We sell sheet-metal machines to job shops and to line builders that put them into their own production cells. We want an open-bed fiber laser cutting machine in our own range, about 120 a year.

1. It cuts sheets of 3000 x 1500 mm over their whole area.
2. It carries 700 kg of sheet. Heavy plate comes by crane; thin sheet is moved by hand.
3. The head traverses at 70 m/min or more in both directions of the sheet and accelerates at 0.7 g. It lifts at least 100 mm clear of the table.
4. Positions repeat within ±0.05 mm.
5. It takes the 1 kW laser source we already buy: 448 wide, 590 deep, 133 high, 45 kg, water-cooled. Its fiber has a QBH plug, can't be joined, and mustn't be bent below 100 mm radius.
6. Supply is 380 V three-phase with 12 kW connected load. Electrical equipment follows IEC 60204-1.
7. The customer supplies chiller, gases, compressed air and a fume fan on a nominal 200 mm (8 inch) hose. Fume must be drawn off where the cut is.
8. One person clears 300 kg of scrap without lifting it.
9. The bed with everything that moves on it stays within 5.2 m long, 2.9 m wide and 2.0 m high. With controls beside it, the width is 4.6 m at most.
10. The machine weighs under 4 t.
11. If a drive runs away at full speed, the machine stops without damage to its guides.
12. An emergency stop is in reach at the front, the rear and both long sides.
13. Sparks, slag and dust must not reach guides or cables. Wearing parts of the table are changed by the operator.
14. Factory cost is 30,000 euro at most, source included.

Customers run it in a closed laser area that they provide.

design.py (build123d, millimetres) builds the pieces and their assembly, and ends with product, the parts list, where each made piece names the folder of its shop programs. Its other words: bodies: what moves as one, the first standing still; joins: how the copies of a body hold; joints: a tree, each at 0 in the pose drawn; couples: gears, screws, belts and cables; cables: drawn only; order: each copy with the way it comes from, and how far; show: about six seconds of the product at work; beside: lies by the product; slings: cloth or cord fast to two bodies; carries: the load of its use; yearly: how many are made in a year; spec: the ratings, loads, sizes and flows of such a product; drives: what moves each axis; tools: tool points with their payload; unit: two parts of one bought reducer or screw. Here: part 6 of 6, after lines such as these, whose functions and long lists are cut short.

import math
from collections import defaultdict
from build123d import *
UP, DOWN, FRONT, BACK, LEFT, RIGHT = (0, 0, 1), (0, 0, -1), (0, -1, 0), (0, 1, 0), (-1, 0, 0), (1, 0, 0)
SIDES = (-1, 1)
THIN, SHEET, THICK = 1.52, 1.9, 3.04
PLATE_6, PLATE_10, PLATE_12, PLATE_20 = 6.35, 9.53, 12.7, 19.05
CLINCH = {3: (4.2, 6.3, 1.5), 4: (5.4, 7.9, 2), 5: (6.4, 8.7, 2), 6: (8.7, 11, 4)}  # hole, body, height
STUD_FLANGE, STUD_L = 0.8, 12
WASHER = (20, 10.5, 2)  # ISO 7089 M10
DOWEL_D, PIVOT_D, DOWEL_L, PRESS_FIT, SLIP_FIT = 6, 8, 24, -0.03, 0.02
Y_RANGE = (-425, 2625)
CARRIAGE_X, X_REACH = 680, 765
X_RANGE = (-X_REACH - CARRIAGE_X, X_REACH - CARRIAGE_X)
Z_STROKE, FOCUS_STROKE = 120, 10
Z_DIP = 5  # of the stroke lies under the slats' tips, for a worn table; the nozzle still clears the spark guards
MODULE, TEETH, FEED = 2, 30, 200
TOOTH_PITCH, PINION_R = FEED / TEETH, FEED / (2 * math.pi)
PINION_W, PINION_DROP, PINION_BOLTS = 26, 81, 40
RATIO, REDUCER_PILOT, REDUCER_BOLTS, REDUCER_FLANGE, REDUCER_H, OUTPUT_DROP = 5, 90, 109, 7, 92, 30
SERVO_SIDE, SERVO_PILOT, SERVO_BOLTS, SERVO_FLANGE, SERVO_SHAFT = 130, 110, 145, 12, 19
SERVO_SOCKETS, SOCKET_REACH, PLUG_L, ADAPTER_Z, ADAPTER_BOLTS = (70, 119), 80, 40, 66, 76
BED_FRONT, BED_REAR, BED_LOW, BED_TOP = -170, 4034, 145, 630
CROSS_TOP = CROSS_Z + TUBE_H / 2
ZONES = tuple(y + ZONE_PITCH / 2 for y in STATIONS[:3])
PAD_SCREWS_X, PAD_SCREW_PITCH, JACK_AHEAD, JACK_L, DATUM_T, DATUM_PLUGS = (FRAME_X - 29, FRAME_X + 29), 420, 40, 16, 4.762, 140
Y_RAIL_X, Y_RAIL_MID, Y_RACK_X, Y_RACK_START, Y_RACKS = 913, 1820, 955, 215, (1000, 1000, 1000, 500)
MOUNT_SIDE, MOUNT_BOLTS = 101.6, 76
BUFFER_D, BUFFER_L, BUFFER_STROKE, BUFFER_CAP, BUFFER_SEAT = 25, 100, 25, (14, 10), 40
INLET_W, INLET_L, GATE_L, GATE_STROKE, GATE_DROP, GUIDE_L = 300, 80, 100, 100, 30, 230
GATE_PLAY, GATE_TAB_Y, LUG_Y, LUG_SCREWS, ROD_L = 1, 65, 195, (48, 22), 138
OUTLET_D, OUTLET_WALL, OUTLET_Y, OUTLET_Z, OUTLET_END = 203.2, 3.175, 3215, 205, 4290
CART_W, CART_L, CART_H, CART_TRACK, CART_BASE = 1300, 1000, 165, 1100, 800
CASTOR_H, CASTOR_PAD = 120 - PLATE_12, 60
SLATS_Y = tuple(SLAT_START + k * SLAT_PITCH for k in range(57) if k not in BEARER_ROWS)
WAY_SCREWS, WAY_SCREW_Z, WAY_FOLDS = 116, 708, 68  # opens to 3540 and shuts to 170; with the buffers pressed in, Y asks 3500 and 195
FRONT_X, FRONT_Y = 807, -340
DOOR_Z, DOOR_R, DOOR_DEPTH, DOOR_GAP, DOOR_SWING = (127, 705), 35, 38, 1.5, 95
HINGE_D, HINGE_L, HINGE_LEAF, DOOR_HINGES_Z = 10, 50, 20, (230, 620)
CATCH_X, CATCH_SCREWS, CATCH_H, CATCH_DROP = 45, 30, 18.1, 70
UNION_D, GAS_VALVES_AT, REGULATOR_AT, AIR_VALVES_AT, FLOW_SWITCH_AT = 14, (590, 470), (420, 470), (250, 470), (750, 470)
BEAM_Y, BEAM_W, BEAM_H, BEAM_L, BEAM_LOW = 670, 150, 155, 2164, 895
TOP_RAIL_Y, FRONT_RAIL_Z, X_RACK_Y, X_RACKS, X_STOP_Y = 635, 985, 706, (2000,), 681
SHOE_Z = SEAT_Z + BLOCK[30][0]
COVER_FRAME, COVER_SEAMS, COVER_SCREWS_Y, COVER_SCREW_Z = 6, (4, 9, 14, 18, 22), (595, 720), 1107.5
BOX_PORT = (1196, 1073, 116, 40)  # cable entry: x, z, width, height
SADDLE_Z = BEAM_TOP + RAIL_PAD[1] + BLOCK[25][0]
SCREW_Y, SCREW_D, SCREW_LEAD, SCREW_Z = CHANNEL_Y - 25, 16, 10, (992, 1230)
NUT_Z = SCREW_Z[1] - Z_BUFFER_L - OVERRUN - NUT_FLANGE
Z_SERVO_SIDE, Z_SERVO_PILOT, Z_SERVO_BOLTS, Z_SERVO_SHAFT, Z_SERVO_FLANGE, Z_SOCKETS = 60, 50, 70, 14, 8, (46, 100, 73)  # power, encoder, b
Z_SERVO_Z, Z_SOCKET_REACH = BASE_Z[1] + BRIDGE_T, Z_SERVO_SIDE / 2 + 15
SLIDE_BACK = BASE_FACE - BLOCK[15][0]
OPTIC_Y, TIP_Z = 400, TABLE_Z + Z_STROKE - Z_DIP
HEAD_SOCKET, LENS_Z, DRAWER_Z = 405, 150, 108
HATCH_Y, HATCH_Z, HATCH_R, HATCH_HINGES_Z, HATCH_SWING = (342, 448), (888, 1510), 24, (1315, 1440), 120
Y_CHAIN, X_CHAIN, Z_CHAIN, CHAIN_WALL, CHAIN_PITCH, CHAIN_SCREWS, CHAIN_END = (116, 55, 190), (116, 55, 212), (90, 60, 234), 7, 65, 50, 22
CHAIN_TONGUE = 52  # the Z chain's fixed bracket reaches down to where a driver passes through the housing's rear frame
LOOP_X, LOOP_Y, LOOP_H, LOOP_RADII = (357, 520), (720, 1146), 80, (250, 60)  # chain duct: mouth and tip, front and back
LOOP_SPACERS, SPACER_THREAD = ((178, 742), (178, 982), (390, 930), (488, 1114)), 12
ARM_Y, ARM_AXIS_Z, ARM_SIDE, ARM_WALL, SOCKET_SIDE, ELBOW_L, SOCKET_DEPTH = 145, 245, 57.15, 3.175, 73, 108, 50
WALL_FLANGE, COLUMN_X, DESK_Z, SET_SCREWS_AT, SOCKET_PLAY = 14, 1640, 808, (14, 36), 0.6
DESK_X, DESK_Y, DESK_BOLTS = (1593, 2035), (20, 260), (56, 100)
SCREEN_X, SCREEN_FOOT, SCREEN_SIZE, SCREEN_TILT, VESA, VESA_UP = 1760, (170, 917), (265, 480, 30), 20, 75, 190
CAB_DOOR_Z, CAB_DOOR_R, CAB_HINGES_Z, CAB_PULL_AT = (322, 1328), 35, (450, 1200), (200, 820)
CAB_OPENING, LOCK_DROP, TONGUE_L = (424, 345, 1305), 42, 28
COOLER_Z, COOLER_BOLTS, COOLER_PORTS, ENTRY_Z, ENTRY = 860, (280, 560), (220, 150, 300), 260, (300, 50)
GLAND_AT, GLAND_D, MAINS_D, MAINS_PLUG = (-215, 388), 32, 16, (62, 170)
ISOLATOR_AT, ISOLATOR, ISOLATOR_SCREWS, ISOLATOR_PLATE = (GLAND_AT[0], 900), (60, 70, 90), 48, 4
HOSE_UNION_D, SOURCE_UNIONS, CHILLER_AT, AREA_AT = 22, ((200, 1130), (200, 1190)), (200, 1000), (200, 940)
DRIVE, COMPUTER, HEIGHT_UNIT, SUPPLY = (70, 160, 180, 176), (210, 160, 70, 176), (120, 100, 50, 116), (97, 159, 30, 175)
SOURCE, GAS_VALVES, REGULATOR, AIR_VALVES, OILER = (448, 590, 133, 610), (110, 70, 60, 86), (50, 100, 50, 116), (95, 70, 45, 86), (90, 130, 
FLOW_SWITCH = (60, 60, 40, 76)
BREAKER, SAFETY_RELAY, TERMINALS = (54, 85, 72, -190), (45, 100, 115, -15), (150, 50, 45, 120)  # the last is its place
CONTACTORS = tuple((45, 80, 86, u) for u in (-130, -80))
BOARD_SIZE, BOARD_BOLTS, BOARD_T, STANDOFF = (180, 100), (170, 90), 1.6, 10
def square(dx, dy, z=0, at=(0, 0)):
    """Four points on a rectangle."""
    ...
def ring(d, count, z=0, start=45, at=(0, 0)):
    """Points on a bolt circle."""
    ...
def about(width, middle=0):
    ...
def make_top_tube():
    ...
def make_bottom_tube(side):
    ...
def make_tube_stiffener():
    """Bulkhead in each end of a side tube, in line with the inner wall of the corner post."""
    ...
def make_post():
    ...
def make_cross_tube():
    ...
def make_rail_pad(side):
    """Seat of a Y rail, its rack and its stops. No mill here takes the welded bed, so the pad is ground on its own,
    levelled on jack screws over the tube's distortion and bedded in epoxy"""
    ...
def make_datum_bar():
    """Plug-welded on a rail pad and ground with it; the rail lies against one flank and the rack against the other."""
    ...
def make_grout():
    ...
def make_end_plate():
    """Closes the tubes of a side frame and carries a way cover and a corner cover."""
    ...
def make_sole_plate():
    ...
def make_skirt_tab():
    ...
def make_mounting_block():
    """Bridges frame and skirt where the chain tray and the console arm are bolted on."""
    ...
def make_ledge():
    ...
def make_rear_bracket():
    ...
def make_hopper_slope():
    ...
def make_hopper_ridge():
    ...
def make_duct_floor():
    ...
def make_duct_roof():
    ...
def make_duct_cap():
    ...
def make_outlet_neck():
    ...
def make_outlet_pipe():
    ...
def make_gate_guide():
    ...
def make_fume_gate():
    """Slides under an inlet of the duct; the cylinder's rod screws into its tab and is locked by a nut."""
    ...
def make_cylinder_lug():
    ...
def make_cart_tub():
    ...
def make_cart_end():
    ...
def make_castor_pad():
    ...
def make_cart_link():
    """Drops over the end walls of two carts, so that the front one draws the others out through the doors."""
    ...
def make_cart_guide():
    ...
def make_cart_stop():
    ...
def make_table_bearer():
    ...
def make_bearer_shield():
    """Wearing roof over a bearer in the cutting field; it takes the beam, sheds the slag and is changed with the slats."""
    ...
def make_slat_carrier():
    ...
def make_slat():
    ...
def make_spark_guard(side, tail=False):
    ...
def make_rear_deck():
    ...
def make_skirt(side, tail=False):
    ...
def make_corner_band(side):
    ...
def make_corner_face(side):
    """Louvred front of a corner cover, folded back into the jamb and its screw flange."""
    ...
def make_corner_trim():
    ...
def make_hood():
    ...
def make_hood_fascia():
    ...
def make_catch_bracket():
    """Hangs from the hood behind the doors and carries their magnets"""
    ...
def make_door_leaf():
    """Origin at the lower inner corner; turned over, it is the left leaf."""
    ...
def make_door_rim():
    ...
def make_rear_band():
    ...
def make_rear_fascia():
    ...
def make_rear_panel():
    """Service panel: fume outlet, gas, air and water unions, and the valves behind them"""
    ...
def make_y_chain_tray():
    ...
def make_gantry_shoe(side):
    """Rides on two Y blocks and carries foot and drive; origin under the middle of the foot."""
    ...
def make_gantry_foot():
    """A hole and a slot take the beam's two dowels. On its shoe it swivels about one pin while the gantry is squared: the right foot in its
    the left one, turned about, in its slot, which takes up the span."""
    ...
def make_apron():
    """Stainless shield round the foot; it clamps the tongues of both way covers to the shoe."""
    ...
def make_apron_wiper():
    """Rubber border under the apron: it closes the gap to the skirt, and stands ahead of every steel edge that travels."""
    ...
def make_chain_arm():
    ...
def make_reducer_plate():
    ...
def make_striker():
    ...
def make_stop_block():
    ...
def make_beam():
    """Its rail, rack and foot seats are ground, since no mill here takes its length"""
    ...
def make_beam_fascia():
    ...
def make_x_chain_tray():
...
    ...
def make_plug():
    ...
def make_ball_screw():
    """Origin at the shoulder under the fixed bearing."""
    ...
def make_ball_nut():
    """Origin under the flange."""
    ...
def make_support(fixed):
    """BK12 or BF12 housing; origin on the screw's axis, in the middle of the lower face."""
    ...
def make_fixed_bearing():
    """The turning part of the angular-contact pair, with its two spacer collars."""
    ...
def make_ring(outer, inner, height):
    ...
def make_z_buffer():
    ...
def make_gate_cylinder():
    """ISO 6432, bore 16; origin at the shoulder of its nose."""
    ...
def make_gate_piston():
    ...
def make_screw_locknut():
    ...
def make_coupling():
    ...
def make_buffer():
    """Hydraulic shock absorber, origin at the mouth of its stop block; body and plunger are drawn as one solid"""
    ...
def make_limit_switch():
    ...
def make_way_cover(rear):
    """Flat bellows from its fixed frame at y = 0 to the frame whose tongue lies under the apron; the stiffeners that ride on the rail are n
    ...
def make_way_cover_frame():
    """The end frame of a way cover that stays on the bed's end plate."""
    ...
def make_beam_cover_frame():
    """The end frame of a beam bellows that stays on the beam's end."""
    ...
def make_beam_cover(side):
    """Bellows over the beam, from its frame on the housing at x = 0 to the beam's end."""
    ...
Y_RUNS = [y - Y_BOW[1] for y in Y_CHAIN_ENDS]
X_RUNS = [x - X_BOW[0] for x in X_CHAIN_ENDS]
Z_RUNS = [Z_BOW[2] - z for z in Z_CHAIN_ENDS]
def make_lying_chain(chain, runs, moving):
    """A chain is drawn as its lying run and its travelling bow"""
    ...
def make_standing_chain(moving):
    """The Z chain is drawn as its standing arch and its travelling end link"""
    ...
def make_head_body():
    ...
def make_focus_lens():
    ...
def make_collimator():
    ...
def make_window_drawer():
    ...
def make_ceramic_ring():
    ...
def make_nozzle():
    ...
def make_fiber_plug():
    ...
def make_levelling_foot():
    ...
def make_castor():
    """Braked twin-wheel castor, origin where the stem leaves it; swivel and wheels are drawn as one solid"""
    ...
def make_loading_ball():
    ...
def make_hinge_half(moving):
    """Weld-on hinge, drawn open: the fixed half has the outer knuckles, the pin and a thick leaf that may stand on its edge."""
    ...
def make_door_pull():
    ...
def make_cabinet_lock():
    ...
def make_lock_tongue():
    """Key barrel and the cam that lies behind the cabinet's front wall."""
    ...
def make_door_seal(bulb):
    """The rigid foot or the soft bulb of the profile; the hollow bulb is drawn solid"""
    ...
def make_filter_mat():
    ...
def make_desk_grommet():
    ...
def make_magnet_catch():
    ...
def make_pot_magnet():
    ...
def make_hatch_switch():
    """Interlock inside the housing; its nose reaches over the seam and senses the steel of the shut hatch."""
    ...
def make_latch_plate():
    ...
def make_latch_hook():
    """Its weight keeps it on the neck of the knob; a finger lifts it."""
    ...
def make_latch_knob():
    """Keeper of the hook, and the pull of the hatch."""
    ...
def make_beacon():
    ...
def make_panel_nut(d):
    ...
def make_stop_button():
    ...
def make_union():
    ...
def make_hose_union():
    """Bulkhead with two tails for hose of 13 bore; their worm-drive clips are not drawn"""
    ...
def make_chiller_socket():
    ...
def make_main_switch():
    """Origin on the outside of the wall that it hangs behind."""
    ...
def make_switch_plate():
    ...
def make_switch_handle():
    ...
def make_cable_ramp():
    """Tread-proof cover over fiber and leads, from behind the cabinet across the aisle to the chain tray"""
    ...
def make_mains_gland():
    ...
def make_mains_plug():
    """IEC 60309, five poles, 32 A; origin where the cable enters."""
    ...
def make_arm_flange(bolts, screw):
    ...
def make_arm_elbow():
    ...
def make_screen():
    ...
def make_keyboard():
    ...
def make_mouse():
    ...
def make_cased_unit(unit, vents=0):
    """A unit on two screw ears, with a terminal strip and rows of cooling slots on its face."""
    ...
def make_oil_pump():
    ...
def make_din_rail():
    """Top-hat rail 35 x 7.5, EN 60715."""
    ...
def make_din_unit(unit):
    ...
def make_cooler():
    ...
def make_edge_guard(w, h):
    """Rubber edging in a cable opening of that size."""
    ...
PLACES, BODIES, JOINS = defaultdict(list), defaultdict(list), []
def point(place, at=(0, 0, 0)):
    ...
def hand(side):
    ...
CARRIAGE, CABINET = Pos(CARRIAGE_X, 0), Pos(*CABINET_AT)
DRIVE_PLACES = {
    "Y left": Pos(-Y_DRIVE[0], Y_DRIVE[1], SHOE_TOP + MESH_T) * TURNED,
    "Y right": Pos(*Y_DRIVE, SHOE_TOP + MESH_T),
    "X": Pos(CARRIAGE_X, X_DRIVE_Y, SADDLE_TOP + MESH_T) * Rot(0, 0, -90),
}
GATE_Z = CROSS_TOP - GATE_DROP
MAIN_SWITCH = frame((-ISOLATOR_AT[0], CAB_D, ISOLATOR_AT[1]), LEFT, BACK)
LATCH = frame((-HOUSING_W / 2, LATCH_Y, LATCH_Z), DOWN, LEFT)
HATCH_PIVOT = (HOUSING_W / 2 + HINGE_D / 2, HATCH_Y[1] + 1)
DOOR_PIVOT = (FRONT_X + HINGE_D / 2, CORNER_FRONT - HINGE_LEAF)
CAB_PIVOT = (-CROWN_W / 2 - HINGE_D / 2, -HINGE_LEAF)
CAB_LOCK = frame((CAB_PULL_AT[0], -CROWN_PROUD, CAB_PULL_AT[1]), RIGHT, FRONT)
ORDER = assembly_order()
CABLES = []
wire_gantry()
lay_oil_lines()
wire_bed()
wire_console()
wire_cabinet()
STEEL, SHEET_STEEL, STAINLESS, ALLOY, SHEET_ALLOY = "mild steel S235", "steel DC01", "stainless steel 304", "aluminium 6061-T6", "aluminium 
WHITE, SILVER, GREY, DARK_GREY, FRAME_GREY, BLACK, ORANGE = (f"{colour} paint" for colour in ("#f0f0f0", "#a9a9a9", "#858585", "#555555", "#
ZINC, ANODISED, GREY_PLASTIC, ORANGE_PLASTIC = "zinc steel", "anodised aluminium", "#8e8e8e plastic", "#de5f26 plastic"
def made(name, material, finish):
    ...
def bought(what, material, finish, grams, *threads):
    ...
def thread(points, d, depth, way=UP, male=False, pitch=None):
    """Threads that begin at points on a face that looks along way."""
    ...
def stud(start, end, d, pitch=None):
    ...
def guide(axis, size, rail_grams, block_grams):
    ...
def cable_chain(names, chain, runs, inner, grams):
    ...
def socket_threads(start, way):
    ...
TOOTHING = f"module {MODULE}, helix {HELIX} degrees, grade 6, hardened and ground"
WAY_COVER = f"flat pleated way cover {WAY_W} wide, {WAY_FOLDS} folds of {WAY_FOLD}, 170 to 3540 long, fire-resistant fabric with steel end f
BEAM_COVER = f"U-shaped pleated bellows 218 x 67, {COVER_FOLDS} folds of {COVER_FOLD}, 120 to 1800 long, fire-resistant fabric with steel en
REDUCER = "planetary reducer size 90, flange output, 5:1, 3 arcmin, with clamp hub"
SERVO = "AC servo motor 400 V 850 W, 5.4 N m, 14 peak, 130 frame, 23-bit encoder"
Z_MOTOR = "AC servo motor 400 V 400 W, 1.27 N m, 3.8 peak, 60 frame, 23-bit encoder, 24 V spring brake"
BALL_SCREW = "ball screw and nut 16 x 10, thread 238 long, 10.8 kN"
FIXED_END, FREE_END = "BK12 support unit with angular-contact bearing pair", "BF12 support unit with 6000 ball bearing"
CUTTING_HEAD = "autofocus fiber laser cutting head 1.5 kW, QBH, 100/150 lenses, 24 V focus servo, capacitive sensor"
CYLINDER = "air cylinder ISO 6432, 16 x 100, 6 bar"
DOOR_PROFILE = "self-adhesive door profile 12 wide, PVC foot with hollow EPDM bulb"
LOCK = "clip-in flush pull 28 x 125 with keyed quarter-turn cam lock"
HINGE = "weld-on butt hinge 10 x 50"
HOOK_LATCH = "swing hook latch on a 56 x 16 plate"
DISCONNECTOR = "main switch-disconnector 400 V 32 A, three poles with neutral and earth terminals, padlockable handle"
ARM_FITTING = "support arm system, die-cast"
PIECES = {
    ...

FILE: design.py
    **made("Fume gate", STEEL, ZINC),
    **made("Cylinder lug", STEEL, ZINC),
    **made("Table bearer", STEEL, DARK_GREY),
    **made("Slat carrier", STEEL, DARK_GREY),
    **made("Slat", STEEL, "blackened steel"),
    **made("Bearer shield", STEEL, "grey steel"),
    **made("Spark guard left", STAINLESS, "stainless steel"),
    **made("Spark guard right", STAINLESS, "stainless steel"),
    **made("Spark guard tail left", STAINLESS, "stainless steel"),
    **made("Spark guard tail right", STAINLESS, "stainless steel"),
    **made("Rear deck", STEEL, GREY),
    **made("Skirt left", SHEET_STEEL, WHITE),
    **made("Skirt right", SHEET_STEEL, WHITE),
    **made("Skirt tail left", SHEET_STEEL, WHITE),
    **made("Skirt tail right", SHEET_STEEL, WHITE),
    **made("Corner band left", SHEET_STEEL, SILVER),
    **made("Corner band right", SHEET_STEEL, SILVER),
    **made("Corner face left", SHEET_STEEL, SILVER),
    **made("Corner face right", SHEET_STEEL, SILVER),
    **made("Corner trim", "acrylic", ORANGE_PLASTIC),
    **made("Hood", SHEET_STEEL, WHITE),
    **made("Hood fascia", SHEET_STEEL, WHITE),
    **made("Catch bracket", SHEET_STEEL, WHITE),
    **made("Door leaf", SHEET_STEEL, WHITE),
    **made("Door rim", SHEET_STEEL, WHITE),
    **made("Rear fascia", SHEET_STEEL, WHITE),
    **made("Rear band", SHEET_STEEL, WHITE),
    **made("Rear panel", SHEET_STEEL, WHITE),
    **made("Y chain tray", STEEL, GREY),
    **made("Gantry shoe left", ALLOY, ANODISED),
    **made("Gantry shoe right", ALLOY, ANODISED),
    **made("Gantry foot", "aluminium A356", ORANGE),
    **made("Apron", STAINLESS, "stainless steel"),
    **made("Apron wiper", "rubber", "grey rubber"),
    **made("Chain arm", STEEL, BLACK),
    **made("Reducer plate", "steel C45", "blackened steel"),
    **made("Striker", STEEL, "blackened steel"),
    **made("Stop block", STEEL, "blackened steel"),
    **made("Beam", "aluminium 6063-T6", "aluminium"),
    **made("Beam fascia", SHEET_ALLOY, WHITE),
    **made("X chain tray", SHEET_ALLOY, "aluminium"),
    **made("Tray rib", SHEET_ALLOY, "aluminium"),
    **made("Box bracket left", SHEET_ALLOY, "aluminium"),
    **made("Box bracket right", SHEET_ALLOY, "aluminium"),
    **made("Box shell left", SHEET_STEEL, WHITE),
    **made("Box shell right", SHEET_STEEL, WHITE),
    **made("Box front left", SHEET_STEEL, WHITE),
    **made("Box front right", SHEET_STEEL, WHITE),
    **made("Box back left", SHEET_STEEL, WHITE),
    **made("Box back right", SHEET_STEEL, WHITE),
    **made("Box partition", SHEET_STEEL, WHITE),
    **made("Box cap left", SHEET_STEEL, SILVER),
    **made("Box cap right", SHEET_STEEL, SILVER),
    **made("Cap end", SHEET_STEEL, SILVER),
    **made("Cap insert", "acrylic", ORANGE_PLASTIC),
    **made("Saddle", ALLOY, ANODISED),
    **made("Saddle leg", ALLOY, ANODISED),
    **made("Gusset", ALLOY, ANODISED),
    **made("Z base", ALLOY, ANODISED),
    **made("Motor bridge", ALLOY, ANODISED),
    **made("Nut block", ALLOY, ANODISED),
    **made("Head plate", ALLOY, ANODISED),
    **made("Z dog", STEEL, ZINC),
    **made("Chain strap", STEEL, ZINC),
    **made("Magnet tab", STEEL, WHITE),
    **made("Chain post", STEEL, ZINC),
    **made("Housing", SHEET_STEEL, WHITE),
    **made("Housing side", SHEET_STEEL, WHITE),
    **made("Housing rib", SHEET_STEEL, WHITE),
    **made("Housing frame", SHEET_STEEL, WHITE),
    **made("Housing lid", SHEET_ALLOY, WHITE),
    **made("Chain duct band", SHEET_STEEL, WHITE),
    **made("Chain duct roof", SHEET_STEEL, WHITE),
    **made("Chain duct floor", SHEET_ALLOY, WHITE),
    **made("Hatch band", SHEET_STEEL, WHITE),
    **made("Hatch face", SHEET_STEEL, WHITE),
    **made("Brow panel", "ABS", GREY_PLASTIC),
    **made("Chin panel", "ABS", GREY_PLASTIC),
    **made("Cheek panel", "ABS", GREY_PLASTIC),
    **made("Window", "acrylic", "#a3a310 plastic"),
    **made("Console arm", STEEL, WHITE),
    **made("Console column", STEEL, WHITE),
    **made("Desk", STEEL, GREY),
    **made("Screen stand", STEEL, SILVER),
    **made("Cabinet side", SHEET_STEEL, WHITE),
    **made("Cabinet front", SHEET_STEEL, BLACK),
    **made("Cabinet back", SHEET_STEEL, BLACK),
    **made("Cabinet rim", SHEET_STEEL, WHITE),
    **made("Crown", SHEET_STEEL, GREY),
    **made("Crown cheek", SHEET_STEEL, GREY),
    **made("Cabinet door", SHEET_STEEL, GREY),
    **made("Cabinet door rim", SHEET_STEEL, GREY),
    **made("Crown mat", "rubber", "black rubber"),
    **made("Side door", SHEET_STEEL, WHITE),
    **made("Side door rail", STEEL, WHITE),
    **made("Side door stile", STEEL, WHITE),
    **made("Runner", STEEL, BLACK),
    **made("Plinth", STEEL, BLACK),
    **made("Cable comb", STEEL, BLACK),
    **made("Mounting panel", "galvanised steel DX51D", ZINC),
    **made("Source shelf", "galvanised steel DX51D", ZINC),
    **made("Terminal board", "FR4", "green plastic"),
    **guide("Y", 30, 15900, 880),
    **guide("X", 25, 5900, 510),
    **guide("Z", 15, 520, 180),
    "Grout": bought("pourable epoxy machine grout", "epoxy", "#5a5a5a plastic", 3100),
    **{f"Rack {reach}": bought(f"helical rack 24 x 24 x {reach}, {TOOTHING}", "steel C45", "ground steel", round(4.1 * reach)) for reach in sorted({*X_RACKS, *Y_RACKS})},
    "Pinion": bought(f"helical flange pinion, {TEETH} teeth, {TOOTHING}", "case-hardening steel 16MnCr5", "ground steel", 1000),
    "Felt wheel": bought("felt lubricating wheel, module 2, on a hollow steel axle with M6 stud", "steel", "#d8d0b0 paint", 60, stud(0, -12, 6)),
    "Reducer housing": bought(REDUCER, "steel", "#2f4f7f paint", 2100, thread(ring(ADAPTER_BOLTS, 4, ADAPTER_Z), 6, 16)),
    "Motor adapter": bought("adapter flange for a 130 frame, 110 pilot, 145 bolt circle", "aluminium", "aluminium", 750, thread(ring(SERVO_BOLTS, 4, REDUCER_H), 8, 18)),
    "Reducer output": bought(REDUCER, "steel", "ground steel", 1200, thread(ring(PINION_BOLTS, 6, -OUTPUT_DROP, 0), 6, 13, DOWN)),
    "Reducer input": bought(REDUCER, "steel", "ground steel", 350),
    "Servo case": bought(SERVO, "aluminium", BLACK, 4100, thread([(SOCKET_REACH, 0, z) for z in SERVO_SOCKETS], 12, 10, RIGHT, pitch=1)),
    "Servo rotor": bought(SERVO, "steel", "bright steel", 1400),
    "Z servo case": bought(Z_MOTOR, "aluminium", BLACK, 1300, thread([(Z_SOCKET_REACH, 0, z) for z in Z_SOCKETS], 12, 10, RIGHT, pitch=1)),
    "Z servo rotor": bought(Z_MOTOR, "steel", "bright steel", 400),
    "Motor plug": bought("keyed circular plug M12, power 630 V 16 A, brake or encoder coding", "zinc", "nickel", 45, stud(0, -9, 12, 1)),
    "Ball screw": bought(BALL_SCREW, "bearing steel", "bright steel", 400, stud(36, 22, 12, 1)),
    "Ball nut": bought(BALL_SCREW, "bearing steel", "grey steel", 241),
    "Fixed support": bought(FIXED_END, "steel", "blackened steel", 340),
    "Fixed bearing": bought(FIXED_END, "bearing steel", "ground steel", 60),
    "Free support": bought(FREE_END, "steel", "blackened steel", 280),
    "Free bearing": bought(FREE_END, "bearing steel", "ground steel", 19),
    "Screw locknut": bought("bearing locknut M12 x 1", "steel", "blackened steel", 18, thread([(0, 0, 10)], 12, 10, pitch=1)),
    "Coupling": bought("disc coupling with clamp hubs, 10 to 14, 6 N m", "aluminium", "aluminium", 70),
    "Z buffer": bought("polyurethane ring buffer 34 x 30", "TPU", "#d8b43c plastic", 20),
    "Buffer": bought("high-energy hydraulic shock absorber M25 x 1.5, stroke 25, 220 J, with its own end stop", "steel", "blackened steel", 290, stud(BUFFER_L - BUFFER_SEAT, -BUFFER_SEAT, BUFFER_D)),
    "Buffer nut": bought("hex lock nut M25 x 1.5", "steel", "blackened steel", 12, thread([(0, 0, 5)], BUFFER_D, 5)),
    "Limit switch": bought("flat inductive proximity switch 24 V, 5 mm, NC", "PBT-GF30", "#e0a020 plastic", 15),
    **{f"{end} way bellows": bought(WAY_COVER, "fabric", "black fabric", 1700) for end in ("Front", "Rear")},
    "Way bellows frame": bought(WAY_COVER, "steel", "black paint", 500, thread([(x, 0, WAY_SCREW_Z) for x in about(WAY_SCREWS)], 5, 8, FRONT)),
    **{f"Beam bellows {hand(s)}": bought(BEAM_COVER, "fabric", "black fabric", 700) for s in SIDES},
    "Beam bellows frame": bought(BEAM_COVER, "steel", "black paint", 400, thread([(COVER_FRAME / 2, y, COVER_SCREW_Z) for y in COVER_SCREWS_Y], 5, COVER_FRAME, RIGHT)),
    **cable_chain(("Y chain run", "Y chain bow"), Y_CHAIN, Y_RUNS, False, (3400, 1800)),
    **cable_chain(("X chain run", "X chain bow"), X_CHAIN, X_RUNS, False, (700, 2500)),
    **cable_chain(("Z chain arch", "Z chain end"), Z_CHAIN, (Z_RUNS[0] + CHAIN_TONGUE, Z_RUNS[1]), True, (1500, 130)),
    "Head body": bought(CUTTING_HEAD, "aluminium", "#3c3c3c paint", 4100),
    "Focus lens": bought(CUTTING_HEAD, "glass", "clear", 170),
    "Collimator": bought(CUTTING_HEAD, "glass", "clear", 20),
    "Window drawer": bought(CUTTING_HEAD, "aluminium", "aluminium", 140),
    "Ceramic ring": bought(CUTTING_HEAD, "ceramic", "white plastic", 20),
    "Nozzle": bought(CUTTING_HEAD, "copper", "copper", 30),
    "Fiber plug": bought("QBH fiber connector with bayonet clamp", "stainless steel", "stainless steel", 300),
    "Gate cylinder": bought(CYLINDER, "stainless steel", "stainless steel", 110, stud(0, -16, 16)),
    "Gate piston": bought(CYLINDER, "stainless steel", "chrome", 40, stud(16 - ROD_L, -ROD_L, 6)),

    "Levelling foot": bought("machine levelling foot M24, base 104, 2000 kg", "steel", "black paint", 2000, stud(BED_LOW + 35, 66, 24)),
    "Castor": bought("twin-wheel swivel castor 80 with brake, M12 stem, 120 kg", "PA6", "black plastic", 480, stud(PLATE_12 - 0.7, 0, 12)),
    "Loading ball": bought("ball transfer unit 19, two-hole flange, 50 kg", "steel", "chrome", 90),
    "Hinge fixed half": bought(HINGE, STEEL, "grey steel", 55),
    "Hinge moving half": bought(HINGE, STEEL, "grey steel", 26),
    "Door pull": bought("clip-in flush pull 28 x 125", "zinc", "chrome", 70),
    "Magnet catch": bought("magnetic catch 40 x 14, 4 kg", "ABS", "black plastic", 20),
    "Pot magnet": bought("ferrite pot magnet 20 x 6, M5 stud, 30 N", "steel", ZINC, 12, stud(0, -6, 5)),
    "Hatch switch": bought("flat non-contact interlock switch 24 V, two channels, brass inserts", "ABS", "grey plastic", 25, thread([(x, 0, 10) for x in about(CATCH_SCREWS)], 3, 10)),
    "Latch plate": bought(HOOK_LATCH, "stainless steel", "stainless steel", 18),
    "Latch hook": bought(HOOK_LATCH, "stainless steel", "stainless steel", 12),
    "Latch knob": bought("necked keeper knob 14, M5 stud", "stainless steel", "stainless steel", 15, stud(0, -4, 5)),
    "Cabinet lock": bought(LOCK, "zinc", "chrome", 90),
    "Lock tongue": bought(LOCK, "steel", ZINC, 20),
    "Profile foot": bought(DOOR_PROFILE, "PVC", "black plastic", 200),
    "Door seal": bought(DOOR_PROFILE, "rubber", "black rubber", 90),
    "Filter mat": bought("self-adhesive filter mat G3, 240 x 150 x 10", "felt", "black fabric", 10),
    "Desk grommet": bought("push-in rubber grommet 28", "rubber", "black rubber", 3),
    "Earth stud": bought("weld stud M6 x 12, ISO 13918", STEEL, "copper", 3, stud(STUD_L, STUD_FLANGE, 6)),
    "Beacon": bought("red LED beacon 24 V 3 W, 62 dome, M22 neck", "PC", "#e0141c plastic", 110, stud(0, -14, 22, 1.5)),
    "Stop button": bought("mushroom-head emergency stop switch, one-piece, 22 mm, 40 mm head, twist release, 2 NC", "PA6", "#d8242c plastic", 56, stud(0, -47, 22, 1.5)),
    "Panel nut": bought("panel nut M22 x 1.5", "PA6", "black plastic", 4, thread([(0, 0, 5)], 22, 5, pitch=1.5)),
    "Union": bought("bulkhead tube union 8 mm, M14 x 1, 30 bar", "brass", "nickel", 45, stud(0, -20, UNION_D, 1)),
    "Union nut": bought("hex lock nut M14 x 1", "brass", "nickel", 6, thread([(0, 0, 5)], UNION_D, 5, pitch=1)),
    "Hose union": bought("bulkhead hose union for 13 mm hose, M22 x 1.5, 10 bar", "brass", "nickel", 110, stud(0, -16, HOSE_UNION_D, 1.5)),
    "Hose union nut": bought("hex lock nut M22 x 1.5", "brass", "nickel", 11, thread([(0, 0, 5)], HOSE_UNION_D, 5, pitch=1.5)),
    "Chiller socket": bought("keyed panel socket, four poles, 24 V, M14 x 1 neck", "brass", "nickel", 20, stud(0, -12, UNION_D, 1)),
    "Area socket": bought("keyed panel socket, eight poles, 24 V, M14 x 1 neck", "brass", "nickel", 20, stud(0, -12, UNION_D, 1)),
    "Cylinder nut": bought("nose nut M16 x 1.5", "steel", ZINC, 8, thread([(0, 0, 5)], 16, 5)),
    "Mains gland": bought("strain-relief screw gland M32 x 1.5", "PA6", "grey plastic", 30, stud(0, -12, GLAND_D, 1.5)),
    "Gland nut": bought("gland back nut M32 x 1.5", "PA6", "grey plastic", 5, thread([(0, 0, 5)], GLAND_D, 5, pitch=1.5)),
    "Mains plug": bought("IEC 60309 connector 400 V 32 A, three phases, neutral and earth", "PA6", "#c0281e plastic", 250),
    "Main switch": bought(DISCONNECTOR, "PA6", "grey plastic", 260, thread(square(ISOLATOR_SCREWS, ISOLATOR_SCREWS, -THIN), 4, 9)),
    "Switch plate": bought(DISCONNECTOR, "PA6", "yellow plastic", 18),
    "Switch handle": bought(DISCONNECTOR, "PA6", "#d8242c plastic", 28),
    "Cable ramp": bought("drive-over floor cable protector 156 x 32, open below, with two bends", "PVC", "black plastic", 4500),
    "Gas valves": bought("cutting-gas manifold, two solenoid valves 24 V 8 W, check valves and pressure switches, 30 bar", "aluminium", "aluminium", 1100),
    "Gas regulator": bought("proportional pressure valve 0 to 1 MPa, 24 V 4 W, 0 to 10 V", "aluminium", "#c8c8c0 paint", 350),
    "Air valves": bought("valve island, three 5/2 solenoid valves 24 V 2 W", "aluminium", "aluminium", 400),
    "Flow switch": bought("water flow switch 24 V, opens under 1 l/min", "brass", "brass", 300),
    "Oil pump": bought("timed oil pump 24 V 12 W, clear 0.5 l tank, with metering valves", "PA6", "#d8d0b0 plastic", 1000),
    "Oil distributor": bought("oil distributor with six metering outlets, any spare one blanked off", "brass", "brass", 120),
    "Wall flange": bought(f"{ARM_FITTING} wall flange", "aluminium", GREY, 550, socket_threads((0, 0, WALL_FLANGE), UP)),
    "Desk flange": bought(f"{ARM_FITTING} top flange", "aluminium", WHITE, 550, socket_threads((0, 0, WALL_FLANGE), UP)),
    "Arm elbow": bought(f"{ARM_FITTING} elbow", "aluminium", "#6a6a6a paint", 1100, socket_threads((SOCKET_DEPTH - ELBOW_L, 0, 0), LEFT), socket_threads((0, 0, ELBOW_L - SOCKET_DEPTH), UP)),
    "Screen": bought("19.5 inch industrial display 24 V 30 W, toughened glass, VESA 75", "aluminium", "#0c0c0c paint", 3800, thread(square(VESA, VESA, -SCREEN_SIZE[2], (0, VESA_UP)), 4, 8, DOWN)),
    "Keyboard": bought("industrial USB keyboard with brass inserts", "ABS", "black plastic", 600, thread([(x, 0, 0) for x in about(120)], 4, 8, DOWN)),
    "Mouse": bought("wireless mouse", "ABS", "black plastic", 90),
    "Servo drive": bought("servo drive 3 x 400 V 1 kW, 3.5 A, 10.5 A peak, quick stop, braking resistor, dynamic brake, safe torque off", "PC-ABS", "#30343a plastic", 1800),
    "Computer": bought("fanless industrial computer 24 V 45 W with four-axis laser motion card", "aluminium", "#50555c paint", 2600),
    "Height controller": bought("capacitive height and focus controller 24 V 20 W", "aluminium", "#50555c paint", 600),
    "Power supply": bought("enclosed power supply 230 V to 24 V 200 W, 8.3 A", "aluminium", "aluminium", 600),
    "Laser source": bought("fiber laser source 1 kW, 1080 nm, 400 V 4 kW, water-cooled, 19 inch 3U", "steel", "#2a2c30 paint", 45000),
    "DIN rail": bought("top-hat rail 35 x 7.5, EN 60715", "steel", ZINC, 170),
    "Main breaker": bought("three-pole circuit breaker 400 V 25 A, DIN rail clip", "PA6", "white plastic", 380),
    "Contactor": bought("contactor 400 V 25 A, 24 V coil, mirror contact, DIN rail clip", "PA6", "grey plastic", 530),
    "Safety relay": bought("two-channel safety relay 24 V with feedback loop, instant and delayed contacts, DIN rail clip", "PA6", "yellow plastic", 350),
    "Terminal row": bought("row of fused and earth terminals 400 V 32 A, DIN rail clip", "PA6", "grey plastic", 350),
    "Air conditioner": bought("cabinet air conditioner 230 V 400 W", "steel", WHITE, 19000, thread(square(*COOLER_BOLTS), 6, 14, DOWN)),
    "Cable grommet": bought("rubber edge grommet 116 x 40", "rubber", "black rubber", 10),
    "Cabinet grommet": bought("rubber edge grommet with brush seal 300 x 50", "rubber", "black rubber", 20),
    "Standoff": bought("hexagon standoff M3 x 10, male and female", "brass", "brass", 2, stud(0, -6, 3), thread([(0, 0, STANDOFF)], 3, 7)),
    "Duct spacer": bought(f"hexagon spacer M5 x {LOOP_H}, female at both ends", "steel", ZINC, 50, thread([(0, 0, LOOP_H)], 5, SPACER_THREAD), thread([(0, 0, 0)], 5, SPACER_THREAD, DOWN)),
    "Foot nut": {"bought": "ISO4032 M24"},
    **{f"Nut M{d}": {"bought": f"ISO4032 M{d}"} for d in (4, 6)},
    "Dowel": {"bought": f"ISO2338 {DOWEL_D}x{DOWEL_L}"},
    "Pivot pin": {"bought": f"ISO2338 {PIVOT_D}x{DOWEL_L}"},
    "Washer M10": {"bought": "ISO7089 M10"},
    "Set screw": {"bought": "ISO4026 M8x8"},
    "Jack screw": {"bought": f"ISO4026 M8x{JACK_L}"},
    **{f"Clinch nut M{d}": {"bought": f"CLINCH M{d}"} for d in CLINCH},
    **{name: {"bought": f"{standard} {name.split()[-1]}"} for head, standard in (("Cap screw", "ISO4762"), ("Button screw", "ISO7380"), ("Countersunk screw", "ISO10642")) for name in PLACES if name.startswith(head)},
}


def copies(piece, part):
    return [place * part for place in PLACES[piece]]


def slide(name, on, moves, at, axis, travel, **more):
    return {"name": name, "type": "slide", "on": on, "moves": moves, "at": at, "axis": axis, "range": travel, **more}


def hinge(name, on, at, axis=UP, **more):
    return {"name": name, "type": "hinge", "on": on, "moves": name, "at": at, "axis": axis, **more}


if __name__ == "__main__":
    assembly = Compound(children=[
        *copies("Front way bellows", make_way_cover(False)),  # Front way bellows
        *copies("Rear way bellows", make_way_cover(True)),  # Rear way bellows
        *copies("Way bellows frame", make_way_cover_frame()),  # Way bellows frame
        *copies("Beam bellows left", make_beam_cover(-1)),  # Beam bellows left
        *copies("Beam bellows right", make_beam_cover(1)),  # Beam bellows right
        *copies("Beam bellows frame", make_beam_cover_frame()),  # Beam bellows frame
        *copies("Top tube", make_top_tube()),  # Top tube
        *copies("Bottom tube left", make_bottom_tube(-1)),  # Bottom tube left
        *copies("Bottom tube right", make_bottom_tube(1)),  # Bottom tube right
        *copies("Post", make_post()),  # Post
        *copies("Cross tube", make_cross_tube()),  # Cross tube
        *copies("Rail pad left", make_rail_pad(-1)),  # Rail pad left
        *copies("Rail pad right", make_rail_pad(1)),  # Rail pad right
        *copies("Datum bar", make_datum_bar()),  # Datum bar
        *copies("Tube stiffener", make_tube_stiffener()),  # Tube stiffener
        *copies("End plate", make_end_plate()),  # End plate
        *copies("Sole plate", make_sole_plate()),  # Sole plate
        *copies("Skirt tab", make_skirt_tab()),  # Skirt tab
        *copies("Mounting block", make_mounting_block()),  # Mounting block
        *copies("Ledge", make_ledge()),  # Ledge
        *copies("Rear bracket", make_rear_bracket()),  # Rear bracket
        *copies("Hopper slope", make_hopper_slope()),  # Hopper slope
        *copies("Hopper ridge", make_hopper_ridge()),  # Hopper ridge
        *copies("Duct floor", make_duct_floor()),  # Duct floor
        *copies("Duct roof", make_duct_roof()),  # Duct roof
        *copies("Duct cap", make_duct_cap()),  # Duct cap
        *copies("Outlet neck", make_outlet_neck()),  # Outlet neck
        *copies("Outlet pipe", make_outlet_pipe()),  # Outlet pipe
        *copies("Gate guide", make_gate_guide()),  # Gate guide
        *copies("Cart tub", make_cart_tub()),  # Cart tub
        *copies("Cart end", make_cart_end()),  # Cart end
        *copies("Castor pad", make_castor_pad()),  # Castor pad
        *copies("Cart guide", make_cart_guide()),  # Cart guide
        *copies("Cart stop", make_cart_stop()),  # Cart stop
        *copies("Cart link", make_cart_link()),  # Cart link
        *copies("Fume gate", make_fume_gate()),  # Fume gate
        *copies("Cylinder lug", make_cylinder_lug()),  # Cylinder lug
        *copies("Table bearer", make_table_bearer()),  # Table bearer
        *copies("Slat carrier", make_slat_carrier()),  # Slat carrier
        *copies("Slat", make_slat()),  # Slat
        *copies("Bearer shield", make_bearer_shield()),  # Bearer shield
        *copies("Spark guard left", make_spark_guard(-1)),  # Spark guard left
        *copies("Spark guard right", make_spark_guard(1)),  # Spark guard right
        *copies("Spark guard tail left", make_spark_guard(-1, True)),  # Spark guard tail left
        *copies("Spark guard tail right", make_spark_guard(1, True)),  # Spark guard tail right
        *copies("Rear deck", make_rear_deck()),  # Rear deck
        *copies("Skirt left", make_skirt(-1)),  # Skirt left
        *copies("Skirt right", make_skirt(1)),  # Skirt right
        *copies("Skirt tail left", make_skirt(-1, True)),  # Skirt tail left
        *copies("Skirt tail right", make_skirt(1, True)),  # Skirt tail right
        *copies("Corner band left", make_corner_band(-1)),  # Corner band left
        *copies("Corner band right", make_corner_band(1)),  # Corner band right
        *copies("Corner face left", make_corner_face(-1)),  # Corner face left
        *copies("Corner face right", make_corner_face(1)),  # Corner face right
        *copies("Corner trim", make_corner_trim()),  # Corner trim
        *copies("Hood", make_hood()),  # Hood
        *copies("Hood fascia", make_hood_fascia()),  # Hood fascia
        *copies("Catch bracket", make_catch_bracket()),  # Catch bracket
        *copies("Door leaf", make_door_leaf()),  # Door leaf
        *copies("Door rim", make_door_rim()),  # Door rim
        *copies("Rear fascia", make_rear_fascia()),  # Rear fascia
        *copies("Rear band", make_rear_band()),  # Rear band
        *copies("Rear panel", make_rear_panel()),  # Rear panel
        *copies("Y chain tray", make_y_chain_tray()),  # Y chain tray
        *copies("Gantry shoe left", make_gantry_shoe(-1)),  # Gantry shoe left
        *copies("Gantry shoe right", make_gantry_shoe(1)),  # Gantry shoe right
        *copies("Gantry foot", make_gantry_foot()),  # Gantry foot
        *copies("Apron", make_apron()),  # Apron
        *copies("Apron wiper", make_apron_wiper()),  # Apron wiper
        *copies("Chain arm", make_chain_arm()),  # Chain arm
        *copies("Reducer plate", make_reducer_plate()),  # Reducer plate
        *copies("Striker", make_striker()),  # Striker
        *copies("Stop block", make_stop_block()),  # Stop block
        *copies("Beam", make_beam()),  # Beam
        *copies("Beam fascia", make_beam_fascia()),  # Beam fascia
        *copies("X chain tray", make_x_chain_tray()),  # X chain tray
        *copies("Tray rib", make_tray_rib()),  # Tray rib
        *copies("Box bracket left", make_box_bracket(-1)),  # Box bracket left
        *copies("Box bracket right", make_box_bracket(1)),  # Box bracket right
        *copies("Box shell left", make_box_shell(-1)),  # Box shell left
        *copies("Box shell right", make_box_shell(1)),  # Box shell right
        *copies("Box front left", make_box_front(-1)),  # Box front left
        *copies("Box front right", make_box_front(1)),  # Box front right
        *copies("Box back left", make_box_back(-1)),  # Box back left
        *copies("Box back right", make_box_back(1)),  # Box back right
        *copies("Box partition", make_box_partition()),  # Box partition
        *copies("Box cap left", make_box_cap(-1)),  # Box cap left
        *copies("Box cap right", make_box_cap(1)),  # Box cap right
        *copies("Cap end", make_cap_end()),  # Cap end
        *copies("Cap insert", make_cap_insert()),  # Cap insert
        *copies("Saddle", make_saddle()),  # Saddle
        *copies("Saddle leg", make_saddle_leg()),  # Saddle leg
        *copies("Gusset", make_gusset()),  # Gusset
        *copies("Z base", make_z_base()),  # Z base
        *copies("Motor bridge", make_motor_bridge()),  # Motor bridge
        *copies("Nut block", make_nut_block()),  # Nut block
        *copies("Head plate", make_head_plate()),  # Head plate
        *copies("Z dog", make_z_dog()),  # Z dog
        *copies("Chain strap", make_chain_strap()),  # Chain strap
        *copies("Magnet tab", make_magnet_tab()),  # Magnet tab
        *copies("Chain post", make_chain_post()),  # Chain post
        *copies("Housing", make_housing()),  # Housing
        *copies("Housing side", make_housing_side()),  # Housing side
        *copies("Housing rib", make_housing_rib()),  # Housing rib
        *copies("Housing frame", make_housing_frame()),  # Housing frame
        *copies("Housing lid", make_housing_lid()),  # Housing lid
        *copies("Chain duct band", make_chain_duct_band()),  # Chain duct band
        *copies("Chain duct roof", make_chain_duct_plate(True)),  # Chain duct roof
        *copies("Chain duct floor", make_chain_duct_plate(False)),  # Chain duct floor
        *copies("Hatch band", make_hatch_band()),  # Hatch band
        *copies("Hatch face", make_hatch_face()),  # Hatch face
        *copies("Brow panel", make_brow_panel()),  # Brow panel
        *copies("Chin panel", make_chin_panel()),  # Chin panel
        *copies("Cheek panel", make_cheek_panel()),  # Cheek panel
        *copies("Window", make_window()),  # Window
        *copies("Console arm", make_console_arm()),  # Console arm
        *copies("Console column", make_console_column()),  # Console column
        *copies("Desk", make_desk()),  # Desk
        *copies("Screen stand", make_screen_stand()),  # Screen stand
        *copies("Cabinet side", make_cabinet_side()),  # Cabinet side
        *copies("Cabinet front", make_cabinet_front()),  # Cabinet front
        *copies("Cabinet back", make_cabinet_back()),  # Cabinet back
        *copies("Cabinet rim", make_cabinet_rim()),  # Cabinet rim
        *copies("Crown", make_crown()),  # Crown
        *copies("Crown cheek", make_crown_cheek()),  # Crown cheek
        *copies("Cabinet door", make_cabinet_door()),  # Cabinet door
        *copies("Cabinet door rim", make_cabinet_door_rim()),  # Cabinet door rim
        *copies("Crown mat", make_crown_mat()),  # Crown mat
        *copies("Side door", make_side_door()),  # Side door
        *copies("Side door rail", make_side_door_rail()),  # Side door rail
        *copies("Side door stile", make_side_door_stile()),  # Side door stile
        *copies("Runner", make_runner()),  # Runner
        *copies("Plinth", make_plinth()),  # Plinth
        *copies("Cable comb", make_cable_comb()),  # Cable comb
        *copies("Mounting panel", make_mounting_panel()),  # Mounting panel
        *copies("Source shelf", make_source_shelf()),  # Source shelf
        *copies("Terminal board", make_terminal_board()),  # Terminal board
        *copies("Y rail", make_rail(30)),  # Y rail
        *copies("Y block", make_block(30)),  # Y block
        *copies("X rail", make_rail(25)),  # X rail
        *copies("X block", make_block(25)),  # X block
        *copies("Z rail", make_rail(15)),  # Z rail
        *copies("Z block", make_block(15)),  # Z block
        *copies("Grout", make_grout()),  # Grout
        *copies("Rack 2000", make_rack(2000)),  # Rack 2000
        *copies("Rack 1000", make_rack(1000)),  # Rack 1000
        *copies("Rack 500", make_rack(500)),  # Rack 500
        *copies("Pinion", make_pinion()),  # Pinion
        *copies("Felt wheel", make_felt_wheel()),  # Felt wheel
        *copies("Reducer housing", make_reducer_housing()),  # Reducer housing
        *copies("Motor adapter", make_motor_adapter()),  # Motor adapter
        *copies("Reducer output", make_reducer_output()),  # Reducer output
        *copies("Reducer input", make_reducer_input()),  # Reducer input
        *copies("Servo case", make_servo_case()),  # Servo case
        *copies("Servo rotor", make_servo_rotor()),  # Servo rotor
        *copies("Z servo case", make_z_servo_case()),  # Z servo case
        *copies("Z servo rotor", make_z_servo_rotor()),  # Z servo rotor
        *copies("Motor plug", make_plug()),  # Motor plug
        *copies("Ball screw", make_ball_screw()),  # Ball screw
        *copies("Ball nut", make_ball_nut()),  # Ball nut
        *copies("Fixed support", make_support(True)),  # Fixed support
        *copies("Fixed bearing", make_fixed_bearing()),  # Fixed bearing
        *copies("Free support", make_support(False)),  # Free support
        *copies("Free bearing", make_ring(26, 10, 8)),  # Free bearing
        *copies("Screw locknut", make_screw_locknut()),  # Screw locknut
        *copies("Coupling", make_coupling()),  # Coupling
        *copies("Z buffer", make_z_buffer()),  # Z buffer
        *copies("Buffer", make_buffer()),  # Buffer
        *copies("Buffer nut", make_panel_nut(BUFFER_D)),  # Buffer nut
        *copies("Limit switch", make_limit_switch()),  # Limit switch
        *copies("Y chain run", make_lying_chain(Y_CHAIN, Y_RUNS, False)),  # Y chain run
        *copies("Y chain bow", make_lying_chain(Y_CHAIN, Y_RUNS, True)),  # Y chain bow
        *copies("X chain run", make_lying_chain(X_CHAIN, X_RUNS, False)),  # X chain run
        *copies("X chain bow", make_lying_chain(X_CHAIN, X_RUNS, True)),  # X chain bow
        *copies("Z chain arch", make_standing_chain(False)),  # Z chain arch
        *copies("Z chain end", make_standing_chain(True)),  # Z chain end
        *copies("Head body", make_head_body()),  # Head body
        *copies("Focus lens", make_focus_lens()),  # Focus lens
        *copies("Collimator", make_collimator()),  # Collimator
        *copies("Window drawer", make_window_drawer()),  # Window drawer
        *copies("Ceramic ring", make_ceramic_ring()),  # Ceramic ring
        *copies("Nozzle", make_nozzle()),  # Nozzle
        *copies("Fiber plug", make_fiber_plug()),  # Fiber plug
        *copies("Gate cylinder", make_gate_cylinder()),  # Gate cylinder
        *copies("Gate piston", make_gate_piston()),  # Gate piston
        *copies("Levelling foot", make_levelling_foot()),  # Levelling foot
        *copies("Castor", make_castor()),  # Castor
        *copies("Loading ball", make_loading_ball()),  # Loading ball
        *copies("Hinge fixed half", make_hinge_half(False)),  # Hinge fixed half
        *copies("Hinge moving half", make_hinge_half(True)),  # Hinge moving half
        *copies("Door pull", make_door_pull()),  # Door pull
        *copies("Magnet catch", make_magnet_catch()),  # Magnet catch
        *copies("Pot magnet", make_pot_magnet()),  # Pot magnet
        *copies("Hatch switch", make_hatch_switch()),  # Hatch switch
        *copies("Latch plate", make_latch_plate()),  # Latch plate
        *copies("Latch hook", make_latch_hook()),  # Latch hook
        *copies("Latch knob", make_latch_knob()),  # Latch knob
        *copies("Cabinet lock", make_cabinet_lock()),  # Cabinet lock
        *copies("Lock tongue", make_lock_tongue()),  # Lock tongue
        *copies("Profile foot", make_door_seal(False)),  # Profile foot
        *copies("Door seal", make_door_seal(True)),  # Door seal
        *copies("Filter mat", make_filter_mat()),  # Filter mat
        *copies("Desk grommet", make_desk_grommet()),  # Desk grommet
        *copies("Earth stud", make_earth_stud()),  # Earth stud
        *copies("Beacon", make_beacon()),  # Beacon
        *copies("Stop button", make_stop_button()),  # Stop button
        *copies("Panel nut", make_panel_nut(22)),  # Panel nut
        *copies("Union", make_union()),  # Union
        *copies("Union nut", make_panel_nut(UNION_D)),  # Union nut
        *copies("Hose union", make_hose_union()),  # Hose union
        *copies("Hose union nut", make_panel_nut(HOSE_UNION_D)),  # Hose union nut
        *copies("Chiller socket", make_chiller_socket()),  # Chiller socket
        *copies("Area socket", make_chiller_socket()),  # Area socket
        *copies("Cylinder nut", make_panel_nut(16)),  # Cylinder nut
        *copies("Mains gland", make_mains_gland()),  # Mains gland
        *copies("Gland nut", make_panel_nut(GLAND_D)),  # Gland nut
        *copies("Mains plug", make_mains_plug()),  # Mains plug
        *copies("Main switch", make_main_switch()),  # Main switch
        *copies("Switch plate", make_switch_plate()),  # Switch plate
        *copies("Switch handle", make_switch_handle()),  # Switch handle
        *copies("Cable ramp", make_cable_ramp()),  # Cable ramp
        *copies("Gas valves", make_cased_unit(GAS_VALVES)),  # Gas valves
        *copies("Gas regulator", make_cased_unit(REGULATOR)),  # Gas regulator
        *copies("Air valves", make_cased_unit(AIR_VALVES)),  # Air valves
        *copies("Flow switch", make_cased_unit(FLOW_SWITCH)),  # Flow switch
        *copies("Oil pump", make_oil_pump()),  # Oil pump
        *copies("Oil distributor", make_oil_distributor()),  # Oil distributor
        *copies("Wall flange", make_arm_flange((MOUNT_BOLTS, MOUNT_BOLTS), 8)),  # Wall flange
        *copies("Desk flange", make_arm_flange(DESK_BOLTS, 5)),  # Desk flange
        *copies("Arm elbow", make_arm_elbow()),  # Arm elbow
        *copies("Screen", make_screen()),  # Screen
        *copies("Keyboard", make_keyboard()),  # Keyboard
        *copies("Mouse", make_mouse()),  # Mouse
        *copies("Servo drive", make_cased_unit(DRIVE, 6)),  # Servo drive
        *copies("Computer", make_cased_unit(COMPUTER, 8)),  # Computer
        *copies("Height controller", make_cased_unit(HEIGHT_UNIT)),  # Height controller
        *copies("Power supply", make_cased_unit(SUPPLY, 8)),  # Power supply
        *copies("Laser source", make_cased_unit(SOURCE)),  # Laser source
        *copies("DIN rail", make_din_rail()),  # DIN rail
        *copies("Main breaker", make_din_unit(BREAKER)),  # Main breaker
        *copies("Contactor", make_din_unit(CONTACTORS[0])),  # Contactor
        *copies("Safety relay", make_din_unit(SAFETY_RELAY)),  # Safety relay
        *copies("Terminal row", make_din_unit(TERMINALS)),  # Terminal row
        *copies("Air conditioner", make_cooler()),  # Air conditioner
        *copies("Cable grommet", make_edge_guard(*BOX_PORT[2:])),  # Cable grommet
        *copies("Cabinet grommet", make_edge_guard(*ENTRY)),  # Cabinet grommet
        *copies("Standoff", make_standoff()),  # Standoff
        *copies("Duct spacer", make_duct_spacer()),  # Duct spacer
        *copies("Foot nut", make_nut(24)),  # Foot nut
        *copies("Nut M4", make_nut(4)),  # Nut M4
        *copies("Nut M6", make_nut(6)),  # Nut M6
        *copies("Dowel", make_dowel(DOWEL_D)),  # Dowel
        *copies("Pivot pin", make_dowel(PIVOT_D)),  # Pivot pin
        *copies("Washer M10", make_ring(*WASHER)),  # Washer M10
        *copies("Set screw", make_set_screw(8)),  # Set screw
        *copies("Jack screw", make_set_screw(JACK_L)),  # Jack screw
        *copies("Countersunk screw M8x40", make_countersunk_screw(8, 40)),  # Countersunk screw M8x40
        *copies("Clinch nut M3", make_clinch_nut(3)),  # Clinch nut M3
        *copies("Clinch nut M4", make_clinch_nut(4)),  # Clinch nut M4
        *copies("Clinch nut M5", make_clinch_nut(5)),  # Clinch nut M5
        *copies("Clinch nut M6", make_clinch_nut(6)),  # Clinch nut M6
        *copies("Button screw M4x6", make_button_screw(4, 6)),  # Button screw M4x6
        *copies("Button screw M4x8", make_button_screw(4, 8)),  # Button screw M4x8
        *copies("Button screw M4x10", make_button_screw(4, 10)),  # Button screw M4x10
        *copies("Button screw M4x12", make_button_screw(4, 12)),  # Button screw M4x12
        *copies("Button screw M5x8", make_button_screw(5, 8)),  # Button screw M5x8
        *copies("Button screw M5x10", make_button_screw(5, 10)),  # Button screw M5x10
        *copies("Button screw M5x12", make_button_screw(5, 12)),  # Button screw M5x12
        *copies("Button screw M5x16", make_button_screw(5, 16)),  # Button screw M5x16
        *copies("Button screw M6x12", make_button_screw(6, 12)),  # Button screw M6x12
        *copies("Cap screw M3x6", make_cap_screw(3, 6)),  # Cap screw M3x6
        *copies("Cap screw M3x12", make_cap_screw(3, 12)),  # Cap screw M3x12
        *copies("Cap screw M4x12", make_cap_screw(4, 12)),  # Cap screw M4x12
        *copies("Cap screw M4x20", make_cap_screw(4, 20)),  # Cap screw M4x20
        *copies("Cap screw M4x25", make_cap_screw(4, 25)),  # Cap screw M4x25
        *copies("Cap screw M5x12", make_cap_screw(5, 12)),  # Cap screw M5x12
        *copies("Cap screw M5x16", make_cap_screw(5, 16)),  # Cap screw M5x16
        *copies("Cap screw M5x20", make_cap_screw(5, 20)),  # Cap screw M5x20
        *copies("Cap screw M5x45", make_cap_screw(5, 45)),  # Cap screw M5x45
        *copies("Cap screw M6x12", make_cap_screw(6, 12)),  # Cap screw M6x12
        *copies("Cap screw M6x16", make_cap_screw(6, 16)),  # Cap screw M6x16
        *copies("Cap screw M6x20", make_cap_screw(6, 20)),  # Cap screw M6x20
        *copies("Cap screw M6x25", make_cap_screw(6, 25)),  # Cap screw M6x25
        *copies("Cap screw M6x30", make_cap_screw(6, 30)),  # Cap screw M6x30
        *copies("Cap screw M6x45", make_cap_screw(6, 45)),  # Cap screw M6x45
        *copies("Cap screw M6x55", make_cap_screw(6, 55)),  # Cap screw M6x55
        *copies("Cap screw M8x16", make_cap_screw(8, 16)),  # Cap screw M8x16
        *copies("Cap screw M8x25", make_cap_screw(8, 25)),  # Cap screw M8x25
        *copies("Cap screw M8x30", make_cap_screw(8, 30)),  # Cap screw M8x30
        *copies("Cap screw M8x35", make_cap_screw(8, 35)),  # Cap screw M8x35
        *copies("Cap screw M8x45", make_cap_screw(8, 45)),  # Cap screw M8x45
        *copies("Cap screw M10x65", make_cap_screw(10, 65)),  # Cap screw M10x65
    ])

RACK_THRUST = 0.95 * RATIO * 1000 / PINION_R  # N for each N m of a motor
SCREW_THRUST = 0.9 * 2000 * math.pi / SCREW_LEAD
GATES = range(1, len(ZONES) + 1)
CART_RUN = ZONES[-1] + CART_L / 2 - FRONT_Y  # until the last cart has left the bed

product = {
    "name": "Open-bed fiber laser cutting machine 3015",
    "yearly": 120,
    "pieces": PIECES,
    "bodies": dict(BODIES),
    "joins": JOINS,

    "joints": [
        slide("Y", "bed", "gantry", [Y_RAIL_X, BEAM_Y, SHOE_Z], BACK, Y_RANGE),
        slide("X", "gantry", "carriage", [CARRIAGE_X, TOP_RAIL_Y, SADDLE_Z], RIGHT, X_RANGE),
        slide("Z", "carriage", "slide", [CARRIAGE_X, SLIDE_BACK, NUT_Z], UP, [-Z_STROKE, 0]),
        slide("focus", "slide", "focus lens", [CARRIAGE_X, OPTIC_Y, TIP_Z + LENS_Z], UP, [-FOCUS_STROKE, FOCUS_STROKE]),
        *[hinge(f"{axis} {part}", "carriage" if axis == "X" else "gantry", point(place)) for axis, place in DRIVE_PLACES.items() for part in ("pinion", "rotor")],
        hinge("Z screw", "carriage", [CARRIAGE_X, SCREW_Y, SCREW_Z[1]]),
        *[slide(f"gate {k}", "bed", f"gate {k}", [0, y + LUG_Y, GATE_Z], BACK, [0, GATE_STROKE]) for k, y in zip(GATES, ZONES)],
        *[hinge(f"{hand(s)} door", "bed", [s * DOOR_PIVOT[0], DOOR_PIVOT[1], DOOR_HINGES_Z[0]], [0, 0, s], range=[0, DOOR_SWING]) for s in SIDES],
        slide("carts", "bed", "carts", [0, ZONES[0], CASTOR_H], FRONT, [0, CART_RUN], comes_out=True, lifts_off=True, after={f"{hand(s)} door": DOOR_SWING for s in SIDES}),
        hinge("hatch", "carriage", point(CARRIAGE, (*HATCH_PIVOT, HATCH_HINGES_Z[0])), range=[0, HATCH_SWING], after={"hatch latch": 90}),
        hinge("hatch latch", "carriage", point(CARRIAGE * LATCH), LEFT, range=[0, 90], holds_by="hand"),
        hinge("cabinet door", "bed", point(CABINET, (*CAB_PIVOT, CAB_HINGES_Z[0])), DOWN, range=[0, DOOR_SWING], after={"cabinet lock": 90}),
        hinge("cabinet lock", "cabinet door", point(CABINET * CAB_LOCK, (0, -LOCK_DROP, 0)), FRONT, range=[0, 90]),
        hinge("main switch", "bed", point(CABINET * MAIN_SWITCH), BACK, range=[0, 90]),
    ],
    "couples": [
        {"follows": "Y left pinion", "drive": "Y", "ratio": -360 / FEED, "between": ["Pinion-1", "Rack 1000-1"]},
        {"follows": "Y right pinion", "drive": "Y", "ratio": 360 / FEED, "between": ["Pinion-2", "Rack 1000-6"]},
        {"follows": "X pinion", "drive": "X", "ratio": -360 / FEED, "between": ["Pinion-3", "Rack 2000-1"]},
        *[{"follows": f"{axis} rotor", "drive": f"{axis} pinion", "ratio": RATIO, "between": [f"Reducer input-{k}", f"Reducer output-{k}"], "unit": True} for k, axis in enumerate(DRIVE_PLACES, 1)],
        {"follows": "Z screw", "drive": "Z", "ratio": -360 / SCREW_LEAD, "between": ["Ball screw-1", "Ball nut-1"], "unit": True},
    ],
    "drives": [
        {"joint": "Y", "by": ["Servo case-1", "Servo rotor-1"], "rated": round(2 * 5.4 * RACK_THRUST), "peak": round(2 * 14 * RACK_THRUST), "speed": 1250},  # limit set in the servo drives
        {"joint": "X", "by": ["Servo case-3", "Servo rotor-3"], "rated": round(5.4 * RACK_THRUST), "peak": round(14 * RACK_THRUST), "speed": 1250},
        {"joint": "Z", "by": ["Z servo case-1", "Z servo rotor-1"], "rated": round(1.27 * SCREW_THRUST), "peak": round(3.8 * SCREW_THRUST), "speed": 500, "brake": True},
        {"joint": "focus", "by": ["Head body-1", "Focus lens-1"], "rated": 20, "peak": 50, "speed": 100},  # servo inside the bought head
        *[{"joint": f"gate {k}", "by": [f"Gate cylinder-{k}", f"Gate piston-{k}"], "rated": 100, "peak": 120, "speed": 300} for k in GATES],
    ],
    "tools": [{"on": "Nozzle-1", "at": [CARRIAGE_X, OPTIC_Y, TIP_Z], "payload_kg": 0}],  # the head is the load; it touches nothing
    "slings": [*[[f"{end} way bellows-{k}", "bed", "gantry"] for end in ("Front", "Rear") for k in (1, 2)], *[[f"Beam bellows {hand(s)}-1", "gantry", "carriage"] for s in SIDES]],
    # 3 x 380 V, 25 A, 4 mm2: Mains plug -> Main switch -> Terminal row -> Main breaker -> two Contactors in series -> fused terminals, 10 A each
    #     -> four Servo drives (3.5 A, 10.5 A peak) and Laser source (7 A), 1.5 mm2
    # 220 V, 4 A: Main breaker -> fused terminals -> Power supply and Air conditioner
    # Earth: Terminal row -> a stud each on bed, cabinet shell and its three doors, and a screw on the Mounting panel; motors by their cables
    # 24 V, 8.3 A: Power supply -> Computer with Screen (3.1 A), Height controller (0.8 A), Safety relay with both Contactors (0.8 A)
    # Switched 24 V: Safety relay -> Terminal board (2.4 A, fused 4 A)
    # Y right, Y left, X, Z motors: Servo drive-1 to -4, an orange 1.5 mm2 cable each; their encoders: the same drives, a green cable each
    # Z brake, 0.3 A: brake output of the Terminal board, by a black cable to the motor's middle plug
    # Focus servo and height sensor: Height controller, by the head control cable; the beam comes by the yellow fiber
    # Eight limit switches: inputs of the Terminal board, a black cable each; beacon, oil pump, gas and gate valves: its outputs
    # A limit switch brakes its axis at peak torque; the buffers take what is left, or all of a runaway
    # Oxygen and nitrogen pressure switches, Flow switch and Chiller socket: inputs of the Terminal board; an open one blocks the beam
    # Area socket: the laser area's door switches in two channels, in series with the emergency stop of the loose wall box, and the box's
    #     start button; the box isn't listed yet, nor the lead from its job button to the Computer
    # Four Stop buttons (2 NC), Hatch switch and Area socket: Safety relay. At once it opens the source's interlock and gives the drives
    #     their quick stop (0.1 s); after 0.5 s it opens their safe torque off, both Contactors, whose mirror contacts it checks
    #     before a restart, and the switched 24 V, which closes the Z brake and the gas valves
    # Cutting gas: oxygen -> Gas regulator (10 bar) -> Gas valves; nitrogen (25 bar) -> Gas valves; from there a 30 bar hose to the head
    # Water: Rear panel -> head -> Flow switch -> Rear panel; Hose unions -> source, 3 kW at 4.3 K of rise; chiller and fume fan stand apart
    "cables": CABLES,
    "order": ORDER,
    "show": [
        {"move": {"X": -300, "Y": -200, "gate 1": GATE_STROKE}, "seconds": 0.7},
        {"move": {"Z": Z_DIP + 2 - Z_STROKE, "focus": -5}, "seconds": 0.5},
        {"move": {"X": -1200}, "seconds": 1.1},
        {"move": {"Y": 400}, "seconds": 0.8},
        {"move": {"X": -300}, "seconds": 1.1},
        {"move": {"Y": -200}, "seconds": 0.8},
        {"move": {"Z": 0, "focus": 5}, "seconds": 0.5},
        {"move": {"X": -700, "Y": 1400, "gate 1": 0, "gate 2": GATE_STROKE}, "seconds": 1.9},
    ],
    "carries": [{"on": [f"Slat-{k + 1}" for k in range(len(SLATS_Y))], "newtons": 7000}],  # heavy plate comes by crane; the balls help hands with thin sheet
    "beside": [copy for copy in BODIES["bed"] if copy.rsplit("-", 1)[0] in ("Castor", "Cabinet front", "Cable ramp")],
    "spec": {
        "grams": 3500000, "volts": 380, "watts": 12000,
        "flows": [{"of": "air", "bar": 0.02, "in": [0, ZONES[0], CROSS_TOP + 2 * THICK], "out": [0, OUTLET_END - 10, OUTLET_Z], "open": {"gate 1": GATE_STROKE}, "bore": 60}],  # fume
    },
}
